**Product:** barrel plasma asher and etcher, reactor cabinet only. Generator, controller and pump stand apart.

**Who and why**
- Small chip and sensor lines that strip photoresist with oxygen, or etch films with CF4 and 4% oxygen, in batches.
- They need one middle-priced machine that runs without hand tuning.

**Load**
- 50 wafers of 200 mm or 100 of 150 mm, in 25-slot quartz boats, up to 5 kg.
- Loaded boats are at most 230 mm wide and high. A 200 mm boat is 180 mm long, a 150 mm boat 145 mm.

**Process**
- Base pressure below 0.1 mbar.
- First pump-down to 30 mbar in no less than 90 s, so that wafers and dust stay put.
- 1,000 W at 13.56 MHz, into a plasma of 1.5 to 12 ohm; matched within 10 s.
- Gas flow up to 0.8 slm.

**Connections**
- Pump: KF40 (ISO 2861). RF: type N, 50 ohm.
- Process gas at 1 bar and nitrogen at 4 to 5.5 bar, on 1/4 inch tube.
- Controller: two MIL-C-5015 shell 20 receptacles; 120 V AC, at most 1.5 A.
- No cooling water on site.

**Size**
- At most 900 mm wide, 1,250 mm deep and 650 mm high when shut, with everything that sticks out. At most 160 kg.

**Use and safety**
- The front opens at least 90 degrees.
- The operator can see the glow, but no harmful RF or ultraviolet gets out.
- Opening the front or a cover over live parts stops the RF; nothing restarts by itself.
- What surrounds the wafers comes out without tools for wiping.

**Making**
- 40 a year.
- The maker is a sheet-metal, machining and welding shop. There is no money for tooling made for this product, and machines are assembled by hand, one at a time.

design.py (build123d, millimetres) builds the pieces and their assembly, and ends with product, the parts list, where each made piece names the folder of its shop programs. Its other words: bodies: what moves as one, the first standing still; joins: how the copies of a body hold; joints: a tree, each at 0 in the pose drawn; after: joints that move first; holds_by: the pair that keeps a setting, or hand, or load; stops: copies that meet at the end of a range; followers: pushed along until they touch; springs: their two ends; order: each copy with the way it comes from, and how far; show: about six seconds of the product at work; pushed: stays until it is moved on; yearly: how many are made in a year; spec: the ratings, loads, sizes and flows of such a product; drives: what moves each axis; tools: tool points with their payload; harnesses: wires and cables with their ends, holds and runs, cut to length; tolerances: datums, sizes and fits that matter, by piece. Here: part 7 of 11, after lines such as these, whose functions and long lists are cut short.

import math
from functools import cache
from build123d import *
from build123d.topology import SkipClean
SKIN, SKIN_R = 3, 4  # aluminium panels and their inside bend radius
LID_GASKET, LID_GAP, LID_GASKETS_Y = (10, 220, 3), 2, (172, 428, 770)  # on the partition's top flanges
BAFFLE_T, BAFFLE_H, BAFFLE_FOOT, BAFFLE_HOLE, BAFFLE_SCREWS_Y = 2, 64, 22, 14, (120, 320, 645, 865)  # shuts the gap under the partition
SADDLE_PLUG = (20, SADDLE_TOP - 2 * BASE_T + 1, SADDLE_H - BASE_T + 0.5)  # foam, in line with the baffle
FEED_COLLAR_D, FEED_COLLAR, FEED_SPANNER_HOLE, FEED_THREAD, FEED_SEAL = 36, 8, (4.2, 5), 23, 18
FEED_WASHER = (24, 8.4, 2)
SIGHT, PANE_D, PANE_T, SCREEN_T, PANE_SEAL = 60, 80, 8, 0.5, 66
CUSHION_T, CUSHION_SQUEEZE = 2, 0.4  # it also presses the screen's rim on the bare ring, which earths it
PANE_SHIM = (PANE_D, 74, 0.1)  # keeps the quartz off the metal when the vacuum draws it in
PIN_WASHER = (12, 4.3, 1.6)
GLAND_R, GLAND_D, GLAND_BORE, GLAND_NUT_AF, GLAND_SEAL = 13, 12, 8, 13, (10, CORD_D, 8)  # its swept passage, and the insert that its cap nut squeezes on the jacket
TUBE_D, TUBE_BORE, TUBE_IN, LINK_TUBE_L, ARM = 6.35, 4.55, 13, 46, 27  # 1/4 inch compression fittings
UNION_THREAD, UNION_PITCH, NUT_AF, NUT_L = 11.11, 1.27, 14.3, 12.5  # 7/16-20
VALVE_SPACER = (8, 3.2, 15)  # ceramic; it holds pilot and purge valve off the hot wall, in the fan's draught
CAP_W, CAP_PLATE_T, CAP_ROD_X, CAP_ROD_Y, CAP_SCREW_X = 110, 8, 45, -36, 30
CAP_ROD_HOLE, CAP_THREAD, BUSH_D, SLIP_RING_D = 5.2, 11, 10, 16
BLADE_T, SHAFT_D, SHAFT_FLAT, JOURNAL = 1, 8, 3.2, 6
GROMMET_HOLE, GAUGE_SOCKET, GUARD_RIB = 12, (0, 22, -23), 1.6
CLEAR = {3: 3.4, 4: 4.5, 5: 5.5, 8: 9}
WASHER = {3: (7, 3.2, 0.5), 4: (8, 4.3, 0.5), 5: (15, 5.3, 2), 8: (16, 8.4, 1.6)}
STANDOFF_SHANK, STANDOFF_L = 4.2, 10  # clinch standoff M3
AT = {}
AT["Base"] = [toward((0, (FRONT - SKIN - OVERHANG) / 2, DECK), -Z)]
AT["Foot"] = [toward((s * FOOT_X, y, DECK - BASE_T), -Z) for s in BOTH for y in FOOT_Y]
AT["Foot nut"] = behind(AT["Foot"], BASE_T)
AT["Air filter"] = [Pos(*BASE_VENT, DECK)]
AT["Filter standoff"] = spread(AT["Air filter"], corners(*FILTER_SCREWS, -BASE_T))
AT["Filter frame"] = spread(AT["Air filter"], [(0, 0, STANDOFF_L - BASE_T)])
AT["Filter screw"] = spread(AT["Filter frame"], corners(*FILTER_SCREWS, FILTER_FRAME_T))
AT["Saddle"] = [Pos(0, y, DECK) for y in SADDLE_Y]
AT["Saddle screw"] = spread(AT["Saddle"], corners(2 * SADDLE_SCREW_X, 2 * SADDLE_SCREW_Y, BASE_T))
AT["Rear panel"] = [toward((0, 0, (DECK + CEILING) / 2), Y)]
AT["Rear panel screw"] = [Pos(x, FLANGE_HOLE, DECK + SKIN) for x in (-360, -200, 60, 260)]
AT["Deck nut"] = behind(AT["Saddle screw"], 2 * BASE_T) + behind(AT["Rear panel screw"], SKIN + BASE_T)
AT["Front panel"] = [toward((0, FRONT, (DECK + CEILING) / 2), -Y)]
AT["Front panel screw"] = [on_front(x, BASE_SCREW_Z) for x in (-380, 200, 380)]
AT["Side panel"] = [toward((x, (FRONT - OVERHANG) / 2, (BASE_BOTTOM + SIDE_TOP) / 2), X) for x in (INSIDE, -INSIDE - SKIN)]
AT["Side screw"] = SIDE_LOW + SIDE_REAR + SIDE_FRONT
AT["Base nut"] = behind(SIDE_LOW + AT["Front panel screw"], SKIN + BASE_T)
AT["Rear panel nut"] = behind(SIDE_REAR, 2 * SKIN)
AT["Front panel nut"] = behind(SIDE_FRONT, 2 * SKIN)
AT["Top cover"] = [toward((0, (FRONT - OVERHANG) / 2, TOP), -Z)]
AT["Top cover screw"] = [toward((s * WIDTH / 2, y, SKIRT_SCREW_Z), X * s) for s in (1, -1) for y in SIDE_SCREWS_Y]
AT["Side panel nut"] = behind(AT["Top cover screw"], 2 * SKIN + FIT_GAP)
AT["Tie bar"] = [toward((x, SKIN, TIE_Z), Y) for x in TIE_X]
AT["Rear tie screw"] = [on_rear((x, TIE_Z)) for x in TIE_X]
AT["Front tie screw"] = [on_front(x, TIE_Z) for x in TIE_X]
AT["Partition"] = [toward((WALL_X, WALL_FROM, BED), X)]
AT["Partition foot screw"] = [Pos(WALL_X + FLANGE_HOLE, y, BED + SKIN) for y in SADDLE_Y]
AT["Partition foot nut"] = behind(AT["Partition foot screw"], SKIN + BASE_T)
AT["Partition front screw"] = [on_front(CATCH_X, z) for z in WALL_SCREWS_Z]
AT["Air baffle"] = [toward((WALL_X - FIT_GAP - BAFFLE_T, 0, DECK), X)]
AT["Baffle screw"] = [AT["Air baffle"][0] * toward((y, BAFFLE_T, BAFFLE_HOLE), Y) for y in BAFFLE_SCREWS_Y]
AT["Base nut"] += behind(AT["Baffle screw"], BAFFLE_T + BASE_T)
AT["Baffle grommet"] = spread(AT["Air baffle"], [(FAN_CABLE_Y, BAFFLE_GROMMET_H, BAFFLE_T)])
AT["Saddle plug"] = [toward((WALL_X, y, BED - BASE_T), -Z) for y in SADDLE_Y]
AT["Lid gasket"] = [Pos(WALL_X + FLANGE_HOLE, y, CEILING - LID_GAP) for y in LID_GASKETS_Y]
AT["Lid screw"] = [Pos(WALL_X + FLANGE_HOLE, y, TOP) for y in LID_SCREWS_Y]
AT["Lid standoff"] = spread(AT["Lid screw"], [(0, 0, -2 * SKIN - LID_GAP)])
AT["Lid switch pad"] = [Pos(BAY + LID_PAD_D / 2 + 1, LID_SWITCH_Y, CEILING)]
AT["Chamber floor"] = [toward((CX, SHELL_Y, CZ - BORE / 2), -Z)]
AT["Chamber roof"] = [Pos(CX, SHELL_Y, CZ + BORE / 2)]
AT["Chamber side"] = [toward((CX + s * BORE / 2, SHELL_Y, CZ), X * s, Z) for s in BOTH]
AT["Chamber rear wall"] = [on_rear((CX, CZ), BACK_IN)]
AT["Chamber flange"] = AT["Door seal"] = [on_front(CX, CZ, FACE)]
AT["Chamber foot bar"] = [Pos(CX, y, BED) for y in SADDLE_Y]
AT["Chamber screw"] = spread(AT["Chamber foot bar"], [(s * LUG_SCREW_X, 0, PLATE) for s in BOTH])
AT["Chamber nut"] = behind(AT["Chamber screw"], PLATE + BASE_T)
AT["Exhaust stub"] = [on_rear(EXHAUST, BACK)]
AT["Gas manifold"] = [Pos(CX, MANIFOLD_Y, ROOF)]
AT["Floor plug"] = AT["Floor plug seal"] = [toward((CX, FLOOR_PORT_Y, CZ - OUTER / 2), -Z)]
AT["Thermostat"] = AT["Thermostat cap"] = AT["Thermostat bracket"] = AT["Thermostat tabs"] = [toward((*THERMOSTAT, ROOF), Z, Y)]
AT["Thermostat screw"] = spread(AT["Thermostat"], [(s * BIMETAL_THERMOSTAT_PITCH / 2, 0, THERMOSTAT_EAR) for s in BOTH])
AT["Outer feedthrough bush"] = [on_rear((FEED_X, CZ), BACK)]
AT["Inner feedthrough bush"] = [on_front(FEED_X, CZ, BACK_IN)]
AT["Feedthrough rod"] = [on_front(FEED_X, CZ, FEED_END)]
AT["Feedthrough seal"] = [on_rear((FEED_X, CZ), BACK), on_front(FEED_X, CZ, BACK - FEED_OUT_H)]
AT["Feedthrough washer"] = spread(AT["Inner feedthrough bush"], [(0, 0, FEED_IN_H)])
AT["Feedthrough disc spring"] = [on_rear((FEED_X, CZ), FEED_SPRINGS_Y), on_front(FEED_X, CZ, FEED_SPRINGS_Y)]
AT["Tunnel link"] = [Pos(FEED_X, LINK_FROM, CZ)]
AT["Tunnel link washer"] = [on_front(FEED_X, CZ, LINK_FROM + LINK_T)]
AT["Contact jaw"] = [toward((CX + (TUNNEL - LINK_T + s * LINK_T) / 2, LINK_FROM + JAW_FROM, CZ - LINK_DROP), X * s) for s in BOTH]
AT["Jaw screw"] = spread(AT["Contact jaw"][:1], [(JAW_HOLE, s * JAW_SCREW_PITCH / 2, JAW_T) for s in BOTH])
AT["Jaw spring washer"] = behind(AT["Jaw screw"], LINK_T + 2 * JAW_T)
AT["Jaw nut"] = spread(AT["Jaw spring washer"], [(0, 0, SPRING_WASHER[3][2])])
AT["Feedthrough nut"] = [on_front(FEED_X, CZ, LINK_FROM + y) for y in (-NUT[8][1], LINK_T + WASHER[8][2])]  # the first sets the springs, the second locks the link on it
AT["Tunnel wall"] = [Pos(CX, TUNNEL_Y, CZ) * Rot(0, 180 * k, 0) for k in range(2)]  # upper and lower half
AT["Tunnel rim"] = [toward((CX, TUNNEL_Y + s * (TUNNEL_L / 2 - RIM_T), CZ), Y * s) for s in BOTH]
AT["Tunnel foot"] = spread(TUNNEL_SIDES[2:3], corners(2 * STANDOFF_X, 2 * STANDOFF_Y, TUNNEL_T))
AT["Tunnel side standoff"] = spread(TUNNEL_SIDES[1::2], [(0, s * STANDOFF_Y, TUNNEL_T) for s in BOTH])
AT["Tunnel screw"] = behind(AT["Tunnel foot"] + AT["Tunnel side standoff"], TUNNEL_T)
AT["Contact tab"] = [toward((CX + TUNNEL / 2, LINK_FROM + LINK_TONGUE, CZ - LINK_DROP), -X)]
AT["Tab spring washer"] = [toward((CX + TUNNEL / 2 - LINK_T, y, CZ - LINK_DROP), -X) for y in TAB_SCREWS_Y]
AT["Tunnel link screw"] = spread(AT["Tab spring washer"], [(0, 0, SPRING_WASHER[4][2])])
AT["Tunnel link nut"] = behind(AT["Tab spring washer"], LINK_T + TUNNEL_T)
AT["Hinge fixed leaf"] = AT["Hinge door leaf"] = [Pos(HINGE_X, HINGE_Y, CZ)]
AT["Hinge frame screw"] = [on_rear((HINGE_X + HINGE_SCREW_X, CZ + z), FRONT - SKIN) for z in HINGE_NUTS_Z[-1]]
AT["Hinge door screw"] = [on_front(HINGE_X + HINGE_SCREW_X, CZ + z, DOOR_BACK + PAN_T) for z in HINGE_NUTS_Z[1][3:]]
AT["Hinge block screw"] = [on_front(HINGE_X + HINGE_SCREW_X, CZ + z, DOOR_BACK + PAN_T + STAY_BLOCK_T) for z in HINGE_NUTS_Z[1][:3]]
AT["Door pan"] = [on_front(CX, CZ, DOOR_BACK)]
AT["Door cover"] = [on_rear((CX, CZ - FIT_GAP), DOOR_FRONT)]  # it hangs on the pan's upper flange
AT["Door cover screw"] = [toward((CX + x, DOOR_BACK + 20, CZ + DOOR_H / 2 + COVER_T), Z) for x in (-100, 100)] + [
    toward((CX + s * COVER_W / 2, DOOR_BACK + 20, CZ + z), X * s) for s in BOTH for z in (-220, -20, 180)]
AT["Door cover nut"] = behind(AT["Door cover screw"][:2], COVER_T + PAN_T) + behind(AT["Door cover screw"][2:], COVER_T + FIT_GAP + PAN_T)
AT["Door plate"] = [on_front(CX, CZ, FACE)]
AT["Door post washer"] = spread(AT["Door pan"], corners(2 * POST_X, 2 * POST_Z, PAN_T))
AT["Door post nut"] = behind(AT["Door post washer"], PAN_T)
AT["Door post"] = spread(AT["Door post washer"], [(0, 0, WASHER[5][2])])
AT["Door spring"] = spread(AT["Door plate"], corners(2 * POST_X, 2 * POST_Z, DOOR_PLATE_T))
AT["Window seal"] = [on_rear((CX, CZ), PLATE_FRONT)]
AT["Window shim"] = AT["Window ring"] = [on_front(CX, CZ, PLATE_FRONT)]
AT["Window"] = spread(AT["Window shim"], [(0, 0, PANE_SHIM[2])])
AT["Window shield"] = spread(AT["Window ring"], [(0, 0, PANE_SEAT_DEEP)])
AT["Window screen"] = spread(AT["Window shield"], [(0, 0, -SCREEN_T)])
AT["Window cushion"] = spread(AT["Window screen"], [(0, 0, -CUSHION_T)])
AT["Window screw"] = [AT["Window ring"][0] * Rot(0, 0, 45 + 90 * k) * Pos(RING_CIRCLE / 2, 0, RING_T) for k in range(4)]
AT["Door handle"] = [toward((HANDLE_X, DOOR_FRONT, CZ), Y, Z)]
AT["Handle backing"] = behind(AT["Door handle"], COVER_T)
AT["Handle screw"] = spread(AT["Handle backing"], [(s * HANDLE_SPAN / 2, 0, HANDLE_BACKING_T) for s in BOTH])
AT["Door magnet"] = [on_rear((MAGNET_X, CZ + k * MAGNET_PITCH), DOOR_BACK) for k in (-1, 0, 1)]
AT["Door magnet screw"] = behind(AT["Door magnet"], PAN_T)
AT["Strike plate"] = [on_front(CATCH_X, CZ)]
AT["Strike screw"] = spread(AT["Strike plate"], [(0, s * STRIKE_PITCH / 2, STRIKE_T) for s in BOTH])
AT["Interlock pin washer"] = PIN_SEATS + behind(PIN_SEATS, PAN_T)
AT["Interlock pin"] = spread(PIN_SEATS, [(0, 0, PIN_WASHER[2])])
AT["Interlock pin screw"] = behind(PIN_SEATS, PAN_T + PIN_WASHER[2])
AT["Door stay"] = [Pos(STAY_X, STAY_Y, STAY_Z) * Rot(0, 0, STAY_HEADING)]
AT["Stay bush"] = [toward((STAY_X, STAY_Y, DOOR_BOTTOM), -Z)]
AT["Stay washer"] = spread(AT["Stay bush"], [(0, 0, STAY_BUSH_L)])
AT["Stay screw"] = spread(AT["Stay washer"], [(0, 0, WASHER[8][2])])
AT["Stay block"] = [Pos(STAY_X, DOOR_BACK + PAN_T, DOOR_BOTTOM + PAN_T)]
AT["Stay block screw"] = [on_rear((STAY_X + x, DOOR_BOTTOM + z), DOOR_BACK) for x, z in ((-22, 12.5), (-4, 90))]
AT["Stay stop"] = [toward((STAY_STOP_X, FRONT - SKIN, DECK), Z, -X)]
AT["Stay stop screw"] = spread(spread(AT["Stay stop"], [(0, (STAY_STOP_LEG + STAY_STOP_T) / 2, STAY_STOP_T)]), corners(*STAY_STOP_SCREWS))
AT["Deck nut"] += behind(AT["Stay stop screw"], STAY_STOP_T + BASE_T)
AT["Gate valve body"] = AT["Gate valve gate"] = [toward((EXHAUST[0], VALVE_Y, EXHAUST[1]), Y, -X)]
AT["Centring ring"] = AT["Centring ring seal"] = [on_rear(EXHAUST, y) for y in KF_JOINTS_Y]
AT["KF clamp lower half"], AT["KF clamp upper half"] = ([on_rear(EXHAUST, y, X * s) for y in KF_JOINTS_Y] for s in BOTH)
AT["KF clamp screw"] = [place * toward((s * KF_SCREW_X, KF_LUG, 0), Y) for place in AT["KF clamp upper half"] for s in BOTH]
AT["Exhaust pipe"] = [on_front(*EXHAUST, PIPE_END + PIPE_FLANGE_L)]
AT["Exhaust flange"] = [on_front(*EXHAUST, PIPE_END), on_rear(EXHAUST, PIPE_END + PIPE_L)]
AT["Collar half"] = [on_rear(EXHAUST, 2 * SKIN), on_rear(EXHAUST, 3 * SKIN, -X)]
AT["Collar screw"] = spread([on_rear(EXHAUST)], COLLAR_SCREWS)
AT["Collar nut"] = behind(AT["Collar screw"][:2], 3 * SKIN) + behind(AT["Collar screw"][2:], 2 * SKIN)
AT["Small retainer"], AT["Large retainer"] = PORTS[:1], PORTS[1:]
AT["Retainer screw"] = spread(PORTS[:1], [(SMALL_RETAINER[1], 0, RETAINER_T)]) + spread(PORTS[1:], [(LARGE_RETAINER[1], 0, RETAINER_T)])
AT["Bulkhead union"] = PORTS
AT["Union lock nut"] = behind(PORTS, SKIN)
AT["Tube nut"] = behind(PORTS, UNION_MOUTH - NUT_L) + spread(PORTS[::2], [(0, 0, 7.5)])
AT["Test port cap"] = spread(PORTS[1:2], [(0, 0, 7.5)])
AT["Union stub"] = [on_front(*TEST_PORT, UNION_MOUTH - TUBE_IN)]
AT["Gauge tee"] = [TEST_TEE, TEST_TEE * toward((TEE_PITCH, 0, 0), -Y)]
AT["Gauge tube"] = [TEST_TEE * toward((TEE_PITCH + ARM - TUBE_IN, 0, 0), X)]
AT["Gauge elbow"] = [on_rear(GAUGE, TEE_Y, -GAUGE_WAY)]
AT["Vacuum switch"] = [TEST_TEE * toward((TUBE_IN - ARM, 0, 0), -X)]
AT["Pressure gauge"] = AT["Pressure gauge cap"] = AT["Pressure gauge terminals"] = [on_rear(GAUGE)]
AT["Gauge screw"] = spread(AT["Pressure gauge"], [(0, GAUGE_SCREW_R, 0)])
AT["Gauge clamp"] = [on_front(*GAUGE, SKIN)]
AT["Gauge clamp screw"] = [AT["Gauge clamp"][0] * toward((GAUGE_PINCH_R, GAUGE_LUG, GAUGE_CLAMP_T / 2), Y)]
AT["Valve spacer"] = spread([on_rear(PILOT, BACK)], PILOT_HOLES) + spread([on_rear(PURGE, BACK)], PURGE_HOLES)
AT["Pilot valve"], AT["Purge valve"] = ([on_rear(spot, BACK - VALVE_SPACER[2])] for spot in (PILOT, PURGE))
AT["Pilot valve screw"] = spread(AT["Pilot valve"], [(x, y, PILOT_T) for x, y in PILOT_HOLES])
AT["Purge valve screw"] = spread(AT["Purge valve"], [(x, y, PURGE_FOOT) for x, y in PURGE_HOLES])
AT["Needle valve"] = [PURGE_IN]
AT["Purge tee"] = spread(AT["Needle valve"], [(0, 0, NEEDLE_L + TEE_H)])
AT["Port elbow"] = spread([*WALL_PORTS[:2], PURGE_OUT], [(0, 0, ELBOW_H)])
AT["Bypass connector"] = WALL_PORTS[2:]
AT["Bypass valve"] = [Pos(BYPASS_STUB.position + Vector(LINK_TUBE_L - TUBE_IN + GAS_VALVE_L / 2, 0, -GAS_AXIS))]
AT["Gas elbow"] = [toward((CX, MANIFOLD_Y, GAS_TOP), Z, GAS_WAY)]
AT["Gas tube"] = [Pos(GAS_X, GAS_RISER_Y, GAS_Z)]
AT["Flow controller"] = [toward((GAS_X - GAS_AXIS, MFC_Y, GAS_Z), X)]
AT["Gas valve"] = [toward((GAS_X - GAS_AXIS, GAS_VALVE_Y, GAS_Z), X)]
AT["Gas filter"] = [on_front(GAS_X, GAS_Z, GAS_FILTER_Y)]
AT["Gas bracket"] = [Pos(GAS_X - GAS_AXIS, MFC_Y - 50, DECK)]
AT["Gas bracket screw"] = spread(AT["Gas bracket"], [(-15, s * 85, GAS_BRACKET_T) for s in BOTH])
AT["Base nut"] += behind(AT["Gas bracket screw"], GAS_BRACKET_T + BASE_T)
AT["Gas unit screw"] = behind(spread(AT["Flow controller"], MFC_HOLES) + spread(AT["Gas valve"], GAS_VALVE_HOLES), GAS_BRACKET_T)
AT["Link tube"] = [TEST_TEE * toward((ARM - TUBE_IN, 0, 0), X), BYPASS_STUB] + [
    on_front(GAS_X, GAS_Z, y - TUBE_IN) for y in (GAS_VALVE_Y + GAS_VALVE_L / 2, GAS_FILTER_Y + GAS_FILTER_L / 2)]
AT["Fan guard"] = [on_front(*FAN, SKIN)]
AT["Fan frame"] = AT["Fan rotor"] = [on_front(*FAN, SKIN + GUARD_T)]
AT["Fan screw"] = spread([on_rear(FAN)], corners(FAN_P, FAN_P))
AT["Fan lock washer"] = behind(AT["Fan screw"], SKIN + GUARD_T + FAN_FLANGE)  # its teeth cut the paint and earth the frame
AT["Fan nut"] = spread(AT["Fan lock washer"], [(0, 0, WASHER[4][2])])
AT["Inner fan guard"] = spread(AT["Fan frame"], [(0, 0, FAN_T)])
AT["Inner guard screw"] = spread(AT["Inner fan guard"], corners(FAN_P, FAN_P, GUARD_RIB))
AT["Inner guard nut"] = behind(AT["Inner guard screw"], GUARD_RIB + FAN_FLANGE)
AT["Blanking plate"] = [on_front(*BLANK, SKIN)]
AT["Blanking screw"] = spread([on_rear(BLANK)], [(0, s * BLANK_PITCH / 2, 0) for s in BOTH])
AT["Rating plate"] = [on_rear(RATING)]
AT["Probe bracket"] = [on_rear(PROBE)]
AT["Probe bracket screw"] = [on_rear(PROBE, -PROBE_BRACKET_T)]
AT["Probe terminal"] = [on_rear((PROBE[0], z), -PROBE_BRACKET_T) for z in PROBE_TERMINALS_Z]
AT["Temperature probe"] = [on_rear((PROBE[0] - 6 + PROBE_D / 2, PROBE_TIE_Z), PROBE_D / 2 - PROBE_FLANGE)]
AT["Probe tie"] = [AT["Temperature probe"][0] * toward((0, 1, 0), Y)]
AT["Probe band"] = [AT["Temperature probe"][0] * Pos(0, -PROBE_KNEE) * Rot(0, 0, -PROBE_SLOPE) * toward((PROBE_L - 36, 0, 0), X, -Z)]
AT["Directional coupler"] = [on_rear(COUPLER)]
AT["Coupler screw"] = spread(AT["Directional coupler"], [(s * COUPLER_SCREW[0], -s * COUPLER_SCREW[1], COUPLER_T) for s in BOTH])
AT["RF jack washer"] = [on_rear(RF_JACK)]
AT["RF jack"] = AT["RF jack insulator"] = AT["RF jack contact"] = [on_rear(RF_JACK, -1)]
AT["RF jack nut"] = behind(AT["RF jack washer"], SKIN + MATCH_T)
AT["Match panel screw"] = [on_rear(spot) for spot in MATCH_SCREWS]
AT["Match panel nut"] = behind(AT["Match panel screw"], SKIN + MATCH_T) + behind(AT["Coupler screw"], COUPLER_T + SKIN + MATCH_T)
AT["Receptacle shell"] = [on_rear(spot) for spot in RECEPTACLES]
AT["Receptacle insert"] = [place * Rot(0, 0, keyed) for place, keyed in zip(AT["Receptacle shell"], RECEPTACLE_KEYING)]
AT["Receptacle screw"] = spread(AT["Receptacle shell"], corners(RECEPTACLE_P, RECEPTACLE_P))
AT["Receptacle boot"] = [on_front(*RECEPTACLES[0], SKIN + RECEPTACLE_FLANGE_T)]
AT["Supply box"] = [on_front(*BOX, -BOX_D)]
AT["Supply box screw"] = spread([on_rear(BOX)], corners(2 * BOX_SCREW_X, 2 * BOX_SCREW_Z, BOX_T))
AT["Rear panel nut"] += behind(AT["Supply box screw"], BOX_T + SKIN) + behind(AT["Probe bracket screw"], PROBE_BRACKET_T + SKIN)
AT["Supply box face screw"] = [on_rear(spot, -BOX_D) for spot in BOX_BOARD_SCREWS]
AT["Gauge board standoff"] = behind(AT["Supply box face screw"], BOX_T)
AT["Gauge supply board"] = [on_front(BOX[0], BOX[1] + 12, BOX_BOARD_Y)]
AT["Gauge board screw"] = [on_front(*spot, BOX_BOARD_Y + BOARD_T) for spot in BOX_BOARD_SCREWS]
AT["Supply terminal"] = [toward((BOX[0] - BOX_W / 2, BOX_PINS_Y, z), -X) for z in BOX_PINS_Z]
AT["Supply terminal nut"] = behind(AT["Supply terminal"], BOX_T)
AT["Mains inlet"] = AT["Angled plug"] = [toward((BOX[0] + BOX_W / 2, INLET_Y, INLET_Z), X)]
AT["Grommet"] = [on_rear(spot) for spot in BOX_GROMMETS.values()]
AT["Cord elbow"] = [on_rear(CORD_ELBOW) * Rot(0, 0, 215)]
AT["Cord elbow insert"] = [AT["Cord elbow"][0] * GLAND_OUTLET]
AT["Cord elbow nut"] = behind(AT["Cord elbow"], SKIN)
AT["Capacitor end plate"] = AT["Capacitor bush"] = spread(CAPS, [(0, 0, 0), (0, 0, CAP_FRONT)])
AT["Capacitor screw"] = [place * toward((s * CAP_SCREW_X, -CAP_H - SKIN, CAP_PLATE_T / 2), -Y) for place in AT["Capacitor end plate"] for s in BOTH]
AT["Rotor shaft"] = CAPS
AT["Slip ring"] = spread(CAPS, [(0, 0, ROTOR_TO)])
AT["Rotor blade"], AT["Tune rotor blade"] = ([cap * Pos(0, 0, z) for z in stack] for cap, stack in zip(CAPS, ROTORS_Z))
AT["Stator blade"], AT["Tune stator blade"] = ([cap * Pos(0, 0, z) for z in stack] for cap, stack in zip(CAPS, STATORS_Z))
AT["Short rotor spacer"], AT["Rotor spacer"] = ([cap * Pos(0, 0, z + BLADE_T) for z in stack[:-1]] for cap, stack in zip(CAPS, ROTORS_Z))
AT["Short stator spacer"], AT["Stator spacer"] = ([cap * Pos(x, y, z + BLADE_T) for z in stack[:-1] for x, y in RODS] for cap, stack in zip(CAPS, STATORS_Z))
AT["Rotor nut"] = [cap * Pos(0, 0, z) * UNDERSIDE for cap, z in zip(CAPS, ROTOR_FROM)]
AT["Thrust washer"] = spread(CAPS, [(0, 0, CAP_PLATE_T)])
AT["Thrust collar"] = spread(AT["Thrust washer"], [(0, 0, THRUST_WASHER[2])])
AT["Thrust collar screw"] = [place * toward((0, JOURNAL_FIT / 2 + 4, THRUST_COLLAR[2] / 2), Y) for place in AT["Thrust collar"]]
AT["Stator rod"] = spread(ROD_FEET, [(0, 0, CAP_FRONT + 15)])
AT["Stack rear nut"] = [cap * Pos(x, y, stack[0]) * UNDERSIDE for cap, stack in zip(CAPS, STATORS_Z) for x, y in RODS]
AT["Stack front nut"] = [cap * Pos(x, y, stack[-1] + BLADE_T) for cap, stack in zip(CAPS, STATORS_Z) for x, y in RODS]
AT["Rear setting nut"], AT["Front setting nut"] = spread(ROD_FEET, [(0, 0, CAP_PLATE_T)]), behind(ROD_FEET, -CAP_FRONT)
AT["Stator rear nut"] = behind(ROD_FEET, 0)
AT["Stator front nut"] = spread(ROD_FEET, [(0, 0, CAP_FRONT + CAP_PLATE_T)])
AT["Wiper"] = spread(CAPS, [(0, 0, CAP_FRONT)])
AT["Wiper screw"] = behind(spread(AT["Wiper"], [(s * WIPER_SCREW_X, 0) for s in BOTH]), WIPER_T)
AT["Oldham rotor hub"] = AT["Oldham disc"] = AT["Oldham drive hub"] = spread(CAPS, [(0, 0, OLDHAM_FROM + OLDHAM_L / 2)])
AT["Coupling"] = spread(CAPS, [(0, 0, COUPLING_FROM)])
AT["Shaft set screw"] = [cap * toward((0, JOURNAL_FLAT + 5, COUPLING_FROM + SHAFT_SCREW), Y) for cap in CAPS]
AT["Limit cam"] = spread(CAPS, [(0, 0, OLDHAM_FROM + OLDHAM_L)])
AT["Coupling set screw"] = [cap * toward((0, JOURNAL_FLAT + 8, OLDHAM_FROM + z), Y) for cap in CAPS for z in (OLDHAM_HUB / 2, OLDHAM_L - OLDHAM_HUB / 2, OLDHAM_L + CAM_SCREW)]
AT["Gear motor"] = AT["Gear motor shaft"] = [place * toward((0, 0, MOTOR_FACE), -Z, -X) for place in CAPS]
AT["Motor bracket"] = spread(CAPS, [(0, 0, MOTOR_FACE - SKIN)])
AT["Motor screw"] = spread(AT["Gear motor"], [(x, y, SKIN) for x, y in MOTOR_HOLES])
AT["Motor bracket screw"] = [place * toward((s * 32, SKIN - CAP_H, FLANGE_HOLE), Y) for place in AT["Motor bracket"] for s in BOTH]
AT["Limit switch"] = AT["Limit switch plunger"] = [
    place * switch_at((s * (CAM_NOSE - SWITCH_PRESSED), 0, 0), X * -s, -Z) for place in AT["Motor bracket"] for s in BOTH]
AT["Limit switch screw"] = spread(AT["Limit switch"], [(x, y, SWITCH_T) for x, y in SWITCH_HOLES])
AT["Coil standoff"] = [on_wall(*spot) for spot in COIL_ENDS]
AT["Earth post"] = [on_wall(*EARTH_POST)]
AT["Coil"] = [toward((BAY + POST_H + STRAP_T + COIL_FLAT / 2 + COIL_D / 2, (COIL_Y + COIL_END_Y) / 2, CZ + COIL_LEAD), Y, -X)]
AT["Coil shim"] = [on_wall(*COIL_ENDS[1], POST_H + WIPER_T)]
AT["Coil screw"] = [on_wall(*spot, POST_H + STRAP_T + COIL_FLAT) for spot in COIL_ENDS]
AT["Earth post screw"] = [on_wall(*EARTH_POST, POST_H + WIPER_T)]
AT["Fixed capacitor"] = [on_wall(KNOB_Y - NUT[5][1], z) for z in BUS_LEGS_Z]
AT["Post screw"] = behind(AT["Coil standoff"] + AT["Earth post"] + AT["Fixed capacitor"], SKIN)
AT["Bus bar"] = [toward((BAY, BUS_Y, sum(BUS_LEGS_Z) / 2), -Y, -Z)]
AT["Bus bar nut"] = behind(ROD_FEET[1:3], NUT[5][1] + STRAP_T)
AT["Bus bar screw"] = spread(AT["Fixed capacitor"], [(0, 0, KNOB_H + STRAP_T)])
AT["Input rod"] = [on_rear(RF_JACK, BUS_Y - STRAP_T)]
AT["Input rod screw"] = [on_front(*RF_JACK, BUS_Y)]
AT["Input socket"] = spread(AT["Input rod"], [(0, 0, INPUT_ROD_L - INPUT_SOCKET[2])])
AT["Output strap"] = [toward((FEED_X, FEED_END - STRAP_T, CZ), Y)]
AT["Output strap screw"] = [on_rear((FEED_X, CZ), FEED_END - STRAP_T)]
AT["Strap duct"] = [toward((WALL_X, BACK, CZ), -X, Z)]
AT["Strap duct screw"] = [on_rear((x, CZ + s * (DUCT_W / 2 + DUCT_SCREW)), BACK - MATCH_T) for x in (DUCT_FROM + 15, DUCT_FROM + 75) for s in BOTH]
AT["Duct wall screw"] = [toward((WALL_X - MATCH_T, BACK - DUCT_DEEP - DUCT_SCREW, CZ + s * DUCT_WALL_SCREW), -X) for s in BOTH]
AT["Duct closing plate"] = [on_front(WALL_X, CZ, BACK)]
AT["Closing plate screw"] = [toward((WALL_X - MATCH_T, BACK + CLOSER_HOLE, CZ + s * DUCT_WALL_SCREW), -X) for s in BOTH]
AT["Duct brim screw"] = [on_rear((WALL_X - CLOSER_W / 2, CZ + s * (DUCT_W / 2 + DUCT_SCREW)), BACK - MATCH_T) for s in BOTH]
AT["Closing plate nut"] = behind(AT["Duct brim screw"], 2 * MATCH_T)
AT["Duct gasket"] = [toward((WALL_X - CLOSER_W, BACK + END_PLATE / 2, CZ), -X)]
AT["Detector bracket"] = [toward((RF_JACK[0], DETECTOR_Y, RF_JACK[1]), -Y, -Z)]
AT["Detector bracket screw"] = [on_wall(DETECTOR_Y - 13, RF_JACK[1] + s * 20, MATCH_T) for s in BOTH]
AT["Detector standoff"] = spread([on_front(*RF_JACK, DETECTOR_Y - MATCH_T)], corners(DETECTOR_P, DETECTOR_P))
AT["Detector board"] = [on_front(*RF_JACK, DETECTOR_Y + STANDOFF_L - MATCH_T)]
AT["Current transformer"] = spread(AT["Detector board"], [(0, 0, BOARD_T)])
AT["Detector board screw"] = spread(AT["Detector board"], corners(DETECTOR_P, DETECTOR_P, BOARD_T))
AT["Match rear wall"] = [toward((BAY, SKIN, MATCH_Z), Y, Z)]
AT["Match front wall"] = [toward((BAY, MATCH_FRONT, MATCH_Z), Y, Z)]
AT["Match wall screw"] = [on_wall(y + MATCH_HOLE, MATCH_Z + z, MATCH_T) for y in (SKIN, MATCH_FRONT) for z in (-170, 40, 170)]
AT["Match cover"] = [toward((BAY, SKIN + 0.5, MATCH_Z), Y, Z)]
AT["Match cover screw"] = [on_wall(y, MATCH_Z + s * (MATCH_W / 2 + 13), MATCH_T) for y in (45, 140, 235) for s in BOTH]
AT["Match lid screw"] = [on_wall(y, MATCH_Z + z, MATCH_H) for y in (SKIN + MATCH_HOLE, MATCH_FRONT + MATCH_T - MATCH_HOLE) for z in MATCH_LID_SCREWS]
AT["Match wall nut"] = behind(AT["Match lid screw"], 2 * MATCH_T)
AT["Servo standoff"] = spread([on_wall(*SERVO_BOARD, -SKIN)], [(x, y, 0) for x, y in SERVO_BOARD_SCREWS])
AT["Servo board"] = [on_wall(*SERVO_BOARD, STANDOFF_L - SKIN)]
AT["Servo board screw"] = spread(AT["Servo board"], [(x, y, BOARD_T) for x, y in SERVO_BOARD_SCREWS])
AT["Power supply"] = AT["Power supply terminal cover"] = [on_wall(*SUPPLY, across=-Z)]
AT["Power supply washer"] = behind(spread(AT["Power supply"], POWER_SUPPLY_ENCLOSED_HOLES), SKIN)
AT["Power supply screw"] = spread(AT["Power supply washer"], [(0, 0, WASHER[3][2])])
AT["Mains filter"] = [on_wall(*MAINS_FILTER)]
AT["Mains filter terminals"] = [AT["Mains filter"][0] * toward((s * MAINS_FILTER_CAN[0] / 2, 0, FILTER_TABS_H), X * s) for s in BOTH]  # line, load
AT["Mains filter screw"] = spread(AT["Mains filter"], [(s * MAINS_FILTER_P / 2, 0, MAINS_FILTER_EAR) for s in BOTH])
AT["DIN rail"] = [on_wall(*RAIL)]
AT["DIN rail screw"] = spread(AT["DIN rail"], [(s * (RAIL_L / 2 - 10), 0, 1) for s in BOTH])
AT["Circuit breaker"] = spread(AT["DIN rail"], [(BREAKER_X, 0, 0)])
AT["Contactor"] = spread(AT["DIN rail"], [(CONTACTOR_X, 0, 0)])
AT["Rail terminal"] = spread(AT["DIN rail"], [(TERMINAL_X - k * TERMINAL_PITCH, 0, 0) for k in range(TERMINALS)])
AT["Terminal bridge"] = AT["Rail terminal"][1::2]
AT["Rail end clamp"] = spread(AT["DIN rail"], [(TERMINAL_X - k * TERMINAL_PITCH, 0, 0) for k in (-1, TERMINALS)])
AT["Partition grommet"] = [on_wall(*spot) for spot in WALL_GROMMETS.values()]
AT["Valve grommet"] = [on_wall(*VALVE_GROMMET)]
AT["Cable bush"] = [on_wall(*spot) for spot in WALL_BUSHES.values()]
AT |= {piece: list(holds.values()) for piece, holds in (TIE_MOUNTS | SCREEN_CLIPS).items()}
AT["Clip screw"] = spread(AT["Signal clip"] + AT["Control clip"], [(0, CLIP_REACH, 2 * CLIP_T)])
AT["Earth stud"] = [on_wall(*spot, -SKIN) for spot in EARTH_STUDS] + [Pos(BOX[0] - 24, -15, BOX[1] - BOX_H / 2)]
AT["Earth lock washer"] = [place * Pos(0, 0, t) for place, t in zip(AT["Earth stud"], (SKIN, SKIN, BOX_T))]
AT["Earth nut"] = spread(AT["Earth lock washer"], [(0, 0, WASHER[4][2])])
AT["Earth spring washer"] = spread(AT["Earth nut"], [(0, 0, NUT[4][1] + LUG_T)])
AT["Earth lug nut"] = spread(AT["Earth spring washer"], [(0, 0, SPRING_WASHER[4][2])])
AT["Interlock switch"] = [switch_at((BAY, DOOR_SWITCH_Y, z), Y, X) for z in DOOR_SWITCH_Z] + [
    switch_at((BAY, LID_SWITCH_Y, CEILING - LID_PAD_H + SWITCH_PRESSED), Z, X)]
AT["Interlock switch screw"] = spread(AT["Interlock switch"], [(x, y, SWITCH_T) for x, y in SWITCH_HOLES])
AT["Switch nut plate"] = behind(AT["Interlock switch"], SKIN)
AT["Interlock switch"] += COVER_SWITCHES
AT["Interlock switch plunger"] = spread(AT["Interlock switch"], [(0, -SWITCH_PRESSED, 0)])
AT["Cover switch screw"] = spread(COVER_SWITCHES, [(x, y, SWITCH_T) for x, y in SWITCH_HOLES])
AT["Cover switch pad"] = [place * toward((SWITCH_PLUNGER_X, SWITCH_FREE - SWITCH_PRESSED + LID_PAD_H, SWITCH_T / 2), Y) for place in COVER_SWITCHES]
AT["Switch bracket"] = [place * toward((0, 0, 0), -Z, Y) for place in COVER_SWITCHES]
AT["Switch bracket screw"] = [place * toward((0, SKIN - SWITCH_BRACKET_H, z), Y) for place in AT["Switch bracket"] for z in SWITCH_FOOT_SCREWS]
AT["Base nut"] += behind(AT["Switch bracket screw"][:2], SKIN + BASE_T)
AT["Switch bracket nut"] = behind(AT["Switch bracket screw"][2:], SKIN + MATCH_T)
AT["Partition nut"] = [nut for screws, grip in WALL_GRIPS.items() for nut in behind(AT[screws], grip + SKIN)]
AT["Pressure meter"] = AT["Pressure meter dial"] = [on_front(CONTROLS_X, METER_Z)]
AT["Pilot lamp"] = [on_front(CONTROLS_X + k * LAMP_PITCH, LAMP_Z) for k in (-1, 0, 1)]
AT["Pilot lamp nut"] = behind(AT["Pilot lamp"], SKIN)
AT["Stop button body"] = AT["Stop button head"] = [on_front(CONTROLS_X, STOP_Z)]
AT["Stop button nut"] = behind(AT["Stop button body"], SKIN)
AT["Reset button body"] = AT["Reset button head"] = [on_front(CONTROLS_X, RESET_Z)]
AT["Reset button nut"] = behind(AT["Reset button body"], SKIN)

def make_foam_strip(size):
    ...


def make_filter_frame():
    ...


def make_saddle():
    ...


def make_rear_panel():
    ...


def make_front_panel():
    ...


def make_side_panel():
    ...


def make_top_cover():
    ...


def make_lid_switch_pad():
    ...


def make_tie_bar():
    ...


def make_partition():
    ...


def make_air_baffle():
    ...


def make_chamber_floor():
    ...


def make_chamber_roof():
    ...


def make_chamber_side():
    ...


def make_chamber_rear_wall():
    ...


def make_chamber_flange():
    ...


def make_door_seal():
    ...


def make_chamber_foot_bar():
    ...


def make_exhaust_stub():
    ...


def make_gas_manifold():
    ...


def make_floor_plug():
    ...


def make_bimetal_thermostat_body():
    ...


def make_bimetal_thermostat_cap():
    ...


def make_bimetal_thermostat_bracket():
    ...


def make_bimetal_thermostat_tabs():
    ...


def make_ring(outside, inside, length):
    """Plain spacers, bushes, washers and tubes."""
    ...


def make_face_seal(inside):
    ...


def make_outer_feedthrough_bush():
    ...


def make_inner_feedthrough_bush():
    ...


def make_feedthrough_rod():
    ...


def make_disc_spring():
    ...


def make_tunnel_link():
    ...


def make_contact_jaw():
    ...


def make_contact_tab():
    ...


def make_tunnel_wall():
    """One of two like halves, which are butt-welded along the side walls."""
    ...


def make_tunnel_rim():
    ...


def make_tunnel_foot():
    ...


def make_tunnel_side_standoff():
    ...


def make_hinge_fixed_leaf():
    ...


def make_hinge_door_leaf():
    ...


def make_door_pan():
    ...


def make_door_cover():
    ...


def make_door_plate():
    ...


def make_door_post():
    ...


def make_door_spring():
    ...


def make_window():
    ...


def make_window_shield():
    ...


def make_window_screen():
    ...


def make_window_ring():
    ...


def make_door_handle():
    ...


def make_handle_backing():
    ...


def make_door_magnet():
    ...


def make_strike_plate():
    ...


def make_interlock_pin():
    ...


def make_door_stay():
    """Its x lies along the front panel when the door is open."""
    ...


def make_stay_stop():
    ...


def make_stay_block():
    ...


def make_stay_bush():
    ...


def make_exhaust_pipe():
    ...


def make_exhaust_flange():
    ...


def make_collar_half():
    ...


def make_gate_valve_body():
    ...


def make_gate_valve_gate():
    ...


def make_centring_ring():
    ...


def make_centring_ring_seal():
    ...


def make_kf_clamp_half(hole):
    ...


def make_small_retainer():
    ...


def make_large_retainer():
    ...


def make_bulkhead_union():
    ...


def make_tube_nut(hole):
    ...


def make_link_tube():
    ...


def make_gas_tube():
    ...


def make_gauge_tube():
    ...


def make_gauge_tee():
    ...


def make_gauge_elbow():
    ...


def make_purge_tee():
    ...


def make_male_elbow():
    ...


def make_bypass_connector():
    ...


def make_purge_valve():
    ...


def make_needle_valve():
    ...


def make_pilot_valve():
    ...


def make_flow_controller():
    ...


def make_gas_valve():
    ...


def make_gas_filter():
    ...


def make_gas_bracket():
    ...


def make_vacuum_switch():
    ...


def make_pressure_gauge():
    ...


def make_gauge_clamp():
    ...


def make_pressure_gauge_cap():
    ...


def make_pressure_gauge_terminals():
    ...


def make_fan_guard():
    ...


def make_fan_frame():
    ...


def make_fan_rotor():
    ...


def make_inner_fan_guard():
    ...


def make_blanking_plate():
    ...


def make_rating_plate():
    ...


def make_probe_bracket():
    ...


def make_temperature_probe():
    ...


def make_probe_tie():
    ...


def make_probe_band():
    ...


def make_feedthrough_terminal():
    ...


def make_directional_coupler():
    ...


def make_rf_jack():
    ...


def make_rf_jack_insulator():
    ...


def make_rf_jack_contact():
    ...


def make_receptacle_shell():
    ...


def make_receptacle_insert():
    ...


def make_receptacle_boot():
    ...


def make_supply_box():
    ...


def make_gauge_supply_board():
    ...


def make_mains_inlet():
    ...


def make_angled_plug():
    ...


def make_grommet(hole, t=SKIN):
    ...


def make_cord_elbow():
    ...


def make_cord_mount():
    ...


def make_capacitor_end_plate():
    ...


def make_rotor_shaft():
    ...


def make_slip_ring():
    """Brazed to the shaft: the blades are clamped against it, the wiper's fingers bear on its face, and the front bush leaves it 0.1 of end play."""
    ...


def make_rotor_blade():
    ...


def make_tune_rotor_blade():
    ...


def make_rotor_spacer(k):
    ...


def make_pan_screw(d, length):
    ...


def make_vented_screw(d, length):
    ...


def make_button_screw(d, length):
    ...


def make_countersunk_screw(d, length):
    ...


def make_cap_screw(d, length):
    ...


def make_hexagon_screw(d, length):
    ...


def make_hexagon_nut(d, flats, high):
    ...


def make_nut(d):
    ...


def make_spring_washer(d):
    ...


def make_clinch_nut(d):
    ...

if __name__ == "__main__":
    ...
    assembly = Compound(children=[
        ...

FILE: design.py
        *[place * make_ring(STANDOFF_SHANK, 3, STANDOFF_L) for place in AT["Filter standoff"]],  # Filter standoff
        *[place * make_filter_frame() for place in AT["Filter frame"]],  # Filter frame
        *[place * make_pan_screw(3, 6) for place in AT["Filter screw"]],  # Filter screw
        *[place * make_saddle() for place in AT["Saddle"]],  # Saddle
        *[place * make_cap_screw(5, 10) for place in AT["Saddle screw"]],  # Saddle screw
        *[place * make_clinch_nut(5) for place in AT["Deck nut"]],  # Deck nut
        *[place * make_clinch_nut(4) for place in AT["Base nut"]],  # Base nut
        *[place * make_rear_panel() for place in AT["Rear panel"]],  # Rear panel
        *[place * make_cap_screw(5, 10) for place in AT["Rear panel screw"]],  # Rear panel screw
        *[place * make_clinch_nut(4) for place in AT["Rear panel nut"]],  # Rear panel nut
        *[place * make_front_panel() for place in AT["Front panel"]],  # Front panel
        *[place * make_button_screw(4, 10) for place in AT["Front panel screw"]],  # Front panel screw
        *[place * make_clinch_nut(4) for place in AT["Front panel nut"]],  # Front panel nut
        *[place * make_side_panel() for place in AT["Side panel"]],  # Side panel
        *[place * make_button_screw(4, 10) for place in AT["Side screw"]],  # Side screw
        *[place * make_clinch_nut(4) for place in AT["Side panel nut"]],  # Side panel nut
        *[place * make_top_cover() for place in AT["Top cover"]],  # Top cover
        *[place * make_button_screw(4, 10) for place in AT["Top cover screw"]],  # Top cover screw
        *[place * make_countersunk_screw(3, 8) for place in AT["Lid screw"]],  # Lid screw
        *[place * make_lid_switch_pad() for place in AT["Lid switch pad"]],  # Lid switch pad
        *[place * make_tie_bar() for place in AT["Tie bar"]],  # Tie bar
        *[place * make_button_screw(4, 10) for place in AT["Rear tie screw"]],  # Rear tie screw
        *[place * make_button_screw(4, 10) for place in AT["Front tie screw"]],  # Front tie screw
        *[place * make_partition() for place in AT["Partition"]],  # Partition
        *[place * make_clinch_nut(4) for place in AT["Partition nut"]],  # Partition nut
        *[place * make_hexagon_screw(5, 10) for place in AT["Partition foot screw"]],  # Partition foot screw
        *[place * make_clinch_nut(5) for place in AT["Partition foot nut"]],  # Partition foot nut
        *[place * make_button_screw(4, 10) for place in AT["Partition front screw"]],  # Partition front screw
        *[place * make_air_baffle() for place in AT["Air baffle"]],  # Air baffle
        *[place * make_button_screw(4, 8) for place in AT["Baffle screw"]],  # Baffle screw
        *[place * make_grommet(GROMMET_HOLE, BAFFLE_T) for place in AT["Baffle grommet"]],  # Baffle grommet
        *[place * make_foam_strip(SADDLE_PLUG) for place in AT["Saddle plug"]],  # Saddle plug
        *[place * make_foam_strip(LID_GASKET) for place in AT["Lid gasket"]],  # Lid gasket

        *[place * make_ring(STANDOFF_SHANK, 3, SKIN + LID_GAP) for place in AT["Lid standoff"]],  # Lid standoff
        *[place * make_chamber_floor() for place in AT["Chamber floor"]],  # Chamber floor
        *[place * make_chamber_roof() for place in AT["Chamber roof"]],  # Chamber roof
        *[place * make_chamber_side() for place in AT["Chamber side"]],  # Chamber side
        *[place * make_chamber_rear_wall() for place in AT["Chamber rear wall"]],  # Chamber rear wall
        *[place * make_chamber_flange() for place in AT["Chamber flange"]],  # Chamber flange
        *[place * make_chamber_foot_bar() for place in AT["Chamber foot bar"]],  # Chamber foot bar
        *[place * make_cap_screw(6, 25) for place in AT["Chamber screw"]],  # Chamber screw
        *[place * make_clinch_nut(6) for place in AT["Chamber nut"]],  # Chamber nut
        *[place * make_exhaust_stub() for place in AT["Exhaust stub"]],  # Exhaust stub
        *[place * make_gas_manifold() for place in AT["Gas manifold"]],  # Gas manifold
        *[place * make_door_seal() for place in AT["Door seal"]],  # Door seal
        *[place * make_floor_plug() for place in AT["Floor plug"]],  # Floor plug
        *[place * make_ring(14, 8.2, 1) for place in AT["Floor plug seal"]],  # Floor plug seal
        *[place * make_bimetal_thermostat_body() for place in AT["Thermostat"]],  # Thermostat
        *[place * make_bimetal_thermostat_cap() for place in AT["Thermostat cap"]],  # Thermostat cap
        *[place * make_bimetal_thermostat_bracket() for place in AT["Thermostat bracket"]],  # Thermostat bracket
        *[place * make_bimetal_thermostat_tabs() for place in AT["Thermostat tabs"]],  # Thermostat tabs
        *[place * make_pan_screw(3, 6) for place in AT["Thermostat screw"]],  # Thermostat screw
        *[place * make_outer_feedthrough_bush() for place in AT["Outer feedthrough bush"]],  # Outer feedthrough bush
        *[place * make_inner_feedthrough_bush() for place in AT["Inner feedthrough bush"]],  # Inner feedthrough bush
        *[place * make_feedthrough_rod() for place in AT["Feedthrough rod"]],  # Feedthrough rod
        *[place * make_face_seal(FEED_SEAL) for place in AT["Feedthrough seal"]],  # Feedthrough seal
        *[place * make_ring(*FEED_WASHER) for place in AT["Feedthrough washer"]],  # Feedthrough washer
        *[place * make_disc_spring() for place in AT["Feedthrough disc spring"]],  # Feedthrough disc spring
        *[place * make_tunnel_link() for place in AT["Tunnel link"]],  # Tunnel link
        *[place * make_ring(*WASHER[8]) for place in AT["Tunnel link washer"]],  # Tunnel link washer
        *[place * make_contact_jaw() for place in AT["Contact jaw"]],  # Contact jaw
        *[place * make_pan_screw(3, 8) for place in AT["Jaw screw"]],  # Jaw screw
        *[place * make_spring_washer(3) for place in AT["Jaw spring washer"]],  # Jaw spring washer
        *[place * make_nut(3) for place in AT["Jaw nut"]],  # Jaw nut
        *[place * make_nut(8) for place in AT["Feedthrough nut"]],  # Feedthrough nut
        *[place * make_tunnel_wall() for place in AT["Tunnel wall"]],  # Tunnel wall
        *[place * make_tunnel_rim() for place in AT["Tunnel rim"]],  # Tunnel rim
        *[place * make_tunnel_foot() for place in AT["Tunnel foot"]],  # Tunnel foot
        *[place * make_tunnel_side_standoff() for place in AT["Tunnel side standoff"]],  # Tunnel side standoff
        *[place * make_vented_screw(4, 8) for place in AT["Tunnel screw"]],  # Tunnel screw
        *[place * make_contact_tab() for place in AT["Contact tab"]],  # Contact tab
        *[place * make_spring_washer(4) for place in AT["Tab spring washer"]],  # Tab spring washer
        *[place * make_pan_screw(4, 8) for place in AT["Tunnel link screw"]],  # Tunnel link screw
        *[place * make_clinch_nut(4) for place in AT["Tunnel link nut"]],  # Tunnel link nut
        *[place * make_hinge_fixed_leaf() for place in AT["Hinge fixed leaf"]],  # Hinge fixed leaf
        *[place * make_hinge_door_leaf() for place in AT["Hinge door leaf"]],  # Hinge door leaf
        *[place * make_button_screw(4, 8) for place in AT["Hinge frame screw"]],  # Hinge frame screw
        *[place * make_button_screw(4, 6) for place in AT["Hinge door screw"]],  # Hinge door screw
        *[place * make_button_screw(4, 25) for place in AT["Hinge block screw"]],  # Hinge block screw
        *[place * make_door_pan() for place in AT["Door pan"]],  # Door pan
        *[place * make_door_cover() for place in AT["Door cover"]],  # Door cover
        *[place * make_button_screw(4, 6) for place in AT["Door cover screw"]],  # Door cover screw
        *[place * make_clinch_nut(4) for place in AT["Door cover nut"]],  # Door cover nut
        *[place * make_door_plate() for place in AT["Door plate"]],  # Door plate
        *[place * make_clinch_nut(5) for place in AT["Door post nut"]],  # Door post nut
        *[place * make_ring(*WASHER[5]) for place in AT["Door post washer"]],  # Door post washer
        *[place * make_door_post() for place in AT["Door post"]],  # Door post
        *[place * make_door_spring() for place in AT["Door spring"]],  # Door spring
        *[place * make_face_seal(PANE_SEAL) for place in AT["Window seal"]],  # Window seal
        *[place * make_ring(*PANE_SHIM) for place in AT["Window shim"]],  # Window shim
        *[place * make_window() for place in AT["Window"]],  # Window
        *[place * make_window_screen() for place in AT["Window screen"]],  # Window screen
        *[place * make_window_shield() for place in AT["Window shield"]],  # Window shield
        *[place * make_ring(PANE_D, SIGHT + 6, CUSHION_T) for place in AT["Window cushion"]],  # Window cushion
        *[place * make_window_ring() for place in AT["Window ring"]],  # Window ring
        *[place * make_cap_screw(4, 25) for place in AT["Window screw"]],  # Window screw
        *[place * make_door_handle() for place in AT["Door handle"]],  # Door handle
        *[place * make_handle_backing() for place in AT["Handle backing"]],  # Handle backing
        *[place * make_cap_screw(5, 12) for place in AT["Handle screw"]],  # Handle screw
        *[place * make_door_magnet() for place in AT["Door magnet"]],  # Door magnet
        *[place * make_button_screw(4, 6) for place in AT["Door magnet screw"]],  # Door magnet screw
        *[place * make_strike_plate() for place in AT["Strike plate"]],  # Strike plate
        *[place * make_button_screw(4, 10) for place in AT["Strike screw"]],  # Strike screw
        *[place * make_interlock_pin() for place in AT["Interlock pin"]],  # Interlock pin
        *[place * make_ring(*PIN_WASHER) for place in AT["Interlock pin washer"]],  # Interlock pin washer
        *[place * make_pan_screw(4, 12) for place in AT["Interlock pin screw"]],  # Interlock pin screw
        *[place * make_door_stay() for place in AT["Door stay"]],  # Door stay
        *[place * make_stay_stop() for place in AT["Stay stop"]],  # Stay stop
        *[place * make_button_screw(5, 12) for place in AT["Stay stop screw"]],  # Stay stop screw
        *[place * make_stay_bush() for place in AT["Stay bush"]],  # Stay bush
        *[place * make_ring(*WASHER[8]) for place in AT["Stay washer"]],  # Stay washer
        *[place * make_hexagon_screw(8, 25) for place in AT["Stay screw"]],  # Stay screw
        *[place * make_stay_block() for place in AT["Stay block"]],  # Stay block
        *[place * make_button_screw(4, 10) for place in AT["Stay block screw"]],  # Stay block screw
        *[place * make_gate_valve_body() for place in AT["Gate valve body"]],  # Gate valve body
        *[place * make_gate_valve_gate() for place in AT["Gate valve gate"]],  # Gate valve gate
        *[place * make_centring_ring() for place in AT["Centring ring"]],  # Centring ring
        *[place * make_centring_ring_seal() for place in AT["Centring ring seal"]],  # Centring ring seal
        *[place * make_kf_clamp_half(5) for place in AT["KF clamp lower half"]],  # KF clamp lower half
        *[place * make_kf_clamp_half(CLEAR[5]) for place in AT["KF clamp upper half"]],  # KF clamp upper half
        *[place * make_cap_screw(5, 20) for place in AT["KF clamp screw"]],  # KF clamp screw
        *[place * make_exhaust_pipe() for place in AT["Exhaust pipe"]],  # Exhaust pipe
        *[place * make_exhaust_flange() for place in AT["Exhaust flange"]],  # Exhaust flange
        *[place * make_collar_half() for place in AT["Collar half"]],  # Collar half
        *[place * make_pan_screw(4, 16) for place in AT["Collar screw"]],  # Collar screw
        *[place * make_nut(4) for place in AT["Collar nut"]],  # Collar nut
        *[place * make_small_retainer() for place in AT["Small retainer"]],  # Small retainer
        *[place * make_large_retainer() for place in AT["Large retainer"]],  # Large retainer
        *[place * make_pan_screw(3, 6) for place in AT["Retainer screw"]],  # Retainer screw
        *[place * make_bulkhead_union() for place in AT["Bulkhead union"]],  # Bulkhead union
        *[place * make_hexagon_nut(UNION_THREAD, 15.9, 5) for place in AT["Union lock nut"]],  # Union lock nut
        *[place * make_tube_nut(TUBE_D + 0.1) for place in AT["Tube nut"]],  # Tube nut
        *[place * make_tube_nut(0) for place in AT["Test port cap"]],  # Test port cap
        *[place * make_link_tube() for place in AT["Union stub"]],  # Union stub
        *[place * make_male_elbow() for place in AT["Port elbow"]],  # Port elbow
        *[place * make_bypass_connector() for place in AT["Bypass connector"]],  # Bypass connector
        *[place * make_gas_valve() for place in AT["Bypass valve"]],  # Bypass valve
        *[place * make_gauge_tee() for place in AT["Gauge tee"]],  # Gauge tee
        *[place * make_gauge_tube() for place in AT["Gauge tube"]],  # Gauge tube
        *[place * make_gauge_elbow() for place in AT["Gauge elbow"]],  # Gauge elbow
        *[place * make_vacuum_switch() for place in AT["Vacuum switch"]],  # Vacuum switch
        *[place * make_pressure_gauge() for place in AT["Pressure gauge"]],  # Pressure gauge
        *[place * make_pressure_gauge_cap() for place in AT["Pressure gauge cap"]],  # Pressure gauge cap
        *[place * make_pressure_gauge_terminals() for place in AT["Pressure gauge terminals"]],  # Pressure gauge terminals
        *[place * make_pan_screw(3, 10) for place in AT["Gauge screw"]],  # Gauge screw
        *[place * make_gauge_clamp() for place in AT["Gauge clamp"]],  # Gauge clamp
        *[place * make_cap_screw(4, 20) for place in AT["Gauge clamp screw"]],  # Gauge clamp screw
        *[place * make_purge_valve() for place in AT["Purge valve"]],  # Purge valve
        *[place * make_cap_screw(3, 25) for place in AT["Purge valve screw"]],  # Purge valve screw
        *[place * make_needle_valve() for place in AT["Needle valve"]],  # Needle valve
        *[place * make_purge_tee() for place in AT["Purge tee"]],  # Purge tee
        *[place * make_pilot_valve() for place in AT["Pilot valve"]],  # Pilot valve
        *[place * make_ring(*VALVE_SPACER) for place in AT["Valve spacer"]],  # Valve spacer

        *[place * make_cap_screw(3, 40) for place in AT["Pilot valve screw"]],  # Pilot valve screw
        *[place * make_male_elbow() for place in AT["Gas elbow"]],  # Gas elbow
        *[place * make_flow_controller() for place in AT["Flow controller"]],  # Flow controller
        *[place * make_gas_valve() for place in AT["Gas valve"]],  # Gas valve
        *[place * make_gas_filter() for place in AT["Gas filter"]],  # Gas filter
        *[place * make_gas_bracket() for place in AT["Gas bracket"]],  # Gas bracket
        *[place * make_pan_screw(4, 8) for place in AT["Gas bracket screw"]],  # Gas bracket screw
        *[place * make_pan_screw(4, 8) for place in AT["Gas unit screw"]],  # Gas unit screw
        *[place * make_gas_tube() for place in AT["Gas tube"]],  # Gas tube
        *[place * make_link_tube() for place in AT["Link tube"]],  # Link tube
        *[place * make_fan_guard() for place in AT["Fan guard"]],  # Fan guard
        *[place * make_fan_frame() for place in AT["Fan frame"]],  # Fan frame
        *[place * make_fan_rotor() for place in AT["Fan rotor"]],  # Fan rotor
        *[place * make_button_screw(4, 16) for place in AT["Fan screw"]],  # Fan screw
        *[place * make_ring(*WASHER[4]) for place in AT["Fan lock washer"]],  # Fan lock washer
        *[place * make_nut(4) for place in AT["Fan nut"]],  # Fan nut
        *[place * make_inner_fan_guard() for place in AT["Inner fan guard"]],  # Inner fan guard
        *[place * make_pan_screw(4, 12) for place in AT["Inner guard screw"]],  # Inner guard screw
        *[place * make_nut(4) for place in AT["Inner guard nut"]],  # Inner guard nut
        *[place * make_blanking_plate() for place in AT["Blanking plate"]],  # Blanking plate
        *[place * make_button_screw(4, 8) for place in AT["Blanking screw"]],  # Blanking screw
        *[place * make_rating_plate() for place in AT["Rating plate"]],  # Rating plate
        *[place * make_probe_bracket() for place in AT["Probe bracket"]],  # Probe bracket
        *[place * make_pan_screw(4, 8) for place in AT["Probe bracket screw"]],  # Probe bracket screw
        *[place * make_feedthrough_terminal() for place in AT["Probe terminal"]],  # Probe terminal
        *[place * make_temperature_probe() for place in AT["Temperature probe"]],  # Temperature probe
        *[place * make_probe_tie() for place in AT["Probe tie"]],  # Probe tie
        *[place * make_probe_band() for place in AT["Probe band"]],  # Probe band
        *[place * make_directional_coupler() for place in AT["Directional coupler"]],  # Directional coupler
        *[place * make_cap_screw(3, 30) for place in AT["Coupler screw"]],  # Coupler screw
        *[place * make_ring(25.5, 16.2, 1) for place in AT["RF jack washer"]],  # RF jack washer
        *[place * make_rf_jack() for place in AT["RF jack"]],  # RF jack
        *[place * make_rf_jack_insulator() for place in AT["RF jack insulator"]],  # RF jack insulator
        *[place * make_rf_jack_contact() for place in AT["RF jack contact"]],  # RF jack contact
        *[place * make_hexagon_nut(15.88, 19, 3) for place in AT["RF jack nut"]],  # RF jack nut
        *[place * make_cap_screw(3, 8) for place in AT["Match panel screw"]],  # Match panel screw
        *[place * make_clinch_nut(3) for place in AT["Match panel nut"]],  # Match panel nut
        *[place * make_receptacle_shell() for place in AT["Receptacle shell"]],  # Receptacle shell
        *[place * make_receptacle_insert() for place in AT["Receptacle insert"]],  # Receptacle insert
        *[place * make_pan_screw(3, 6) for place in AT["Receptacle screw"]],  # Receptacle screw
        *[place * make_receptacle_boot() for place in AT["Receptacle boot"]],  # Receptacle boot
        *[place * make_supply_box() for place in AT["Supply box"]],  # Supply box
        *[place * make_button_screw(4, 8) for place in AT["Supply box screw"]],  # Supply box screw
        *[place * make_pan_screw(3, 6) for place in AT["Supply box face screw"]],  # Supply box face screw
        *[place * make_hexagon_nut(3, 5, 10) for place in AT["Gauge board standoff"]],  # Gauge board standoff
        *[place * make_gauge_supply_board() for place in AT["Gauge supply board"]],  # Gauge supply board
        *[place * make_pan_screw(3, 6) for place in AT["Gauge board screw"]],  # Gauge board screw
        *[place * make_feedthrough_terminal() for place in AT["Supply terminal"]],  # Supply terminal
        *[place * make_hexagon_nut(4, 7, 2.2) for place in AT["Supply terminal nut"]],  # Supply terminal nut
        *[place * make_mains_inlet() for place in AT["Mains inlet"]],  # Mains inlet
        *[place * make_angled_plug() for place in AT["Angled plug"]],  # Angled plug
        *[place * make_grommet(GROMMET_HOLE) for place in AT["Grommet"]],  # Grommet
        *[place * make_cord_elbow() for place in AT["Cord elbow"]],  # Cord elbow
        *[place * make_ring(*GLAND_SEAL) for place in AT["Cord elbow insert"]],  # Cord elbow insert
        *[place * make_hexagon_nut(16, 19, 3) for place in AT["Cord elbow nut"]],  # Cord elbow nut
        *[place * make_cord_mount() for place in AT["Cord mount"]],  # Cord mount
        *[place * make_capacitor_end_plate() for place in AT["Capacitor end plate"]],  # Capacitor end plate
        *[place * make_ring(BUSH_D, JOURNAL, CAP_PLATE_T) for place in AT["Capacitor bush"]],  # Capacitor bush
        *[place * make_pan_screw(4, 12) for place in AT["Capacitor screw"]],  # Capacitor screw
        *[place * make_rotor_shaft() for place in AT["Rotor shaft"]],  # Rotor shaft
        *[place * make_slip_ring() for place in AT["Slip ring"]],  # Slip ring
        *[place * make_rotor_blade() for place in AT["Rotor blade"]],  # Rotor blade
        *[place * make_tune_rotor_blade() for place in AT["Tune rotor blade"]],  # Tune rotor blade
        *[place * make_rotor_spacer(0) for place in AT["Short rotor spacer"]],  # Short rotor spacer
        *[place * make_rotor_spacer(1) for place in AT["Rotor spacer"]],  # Rotor spacer
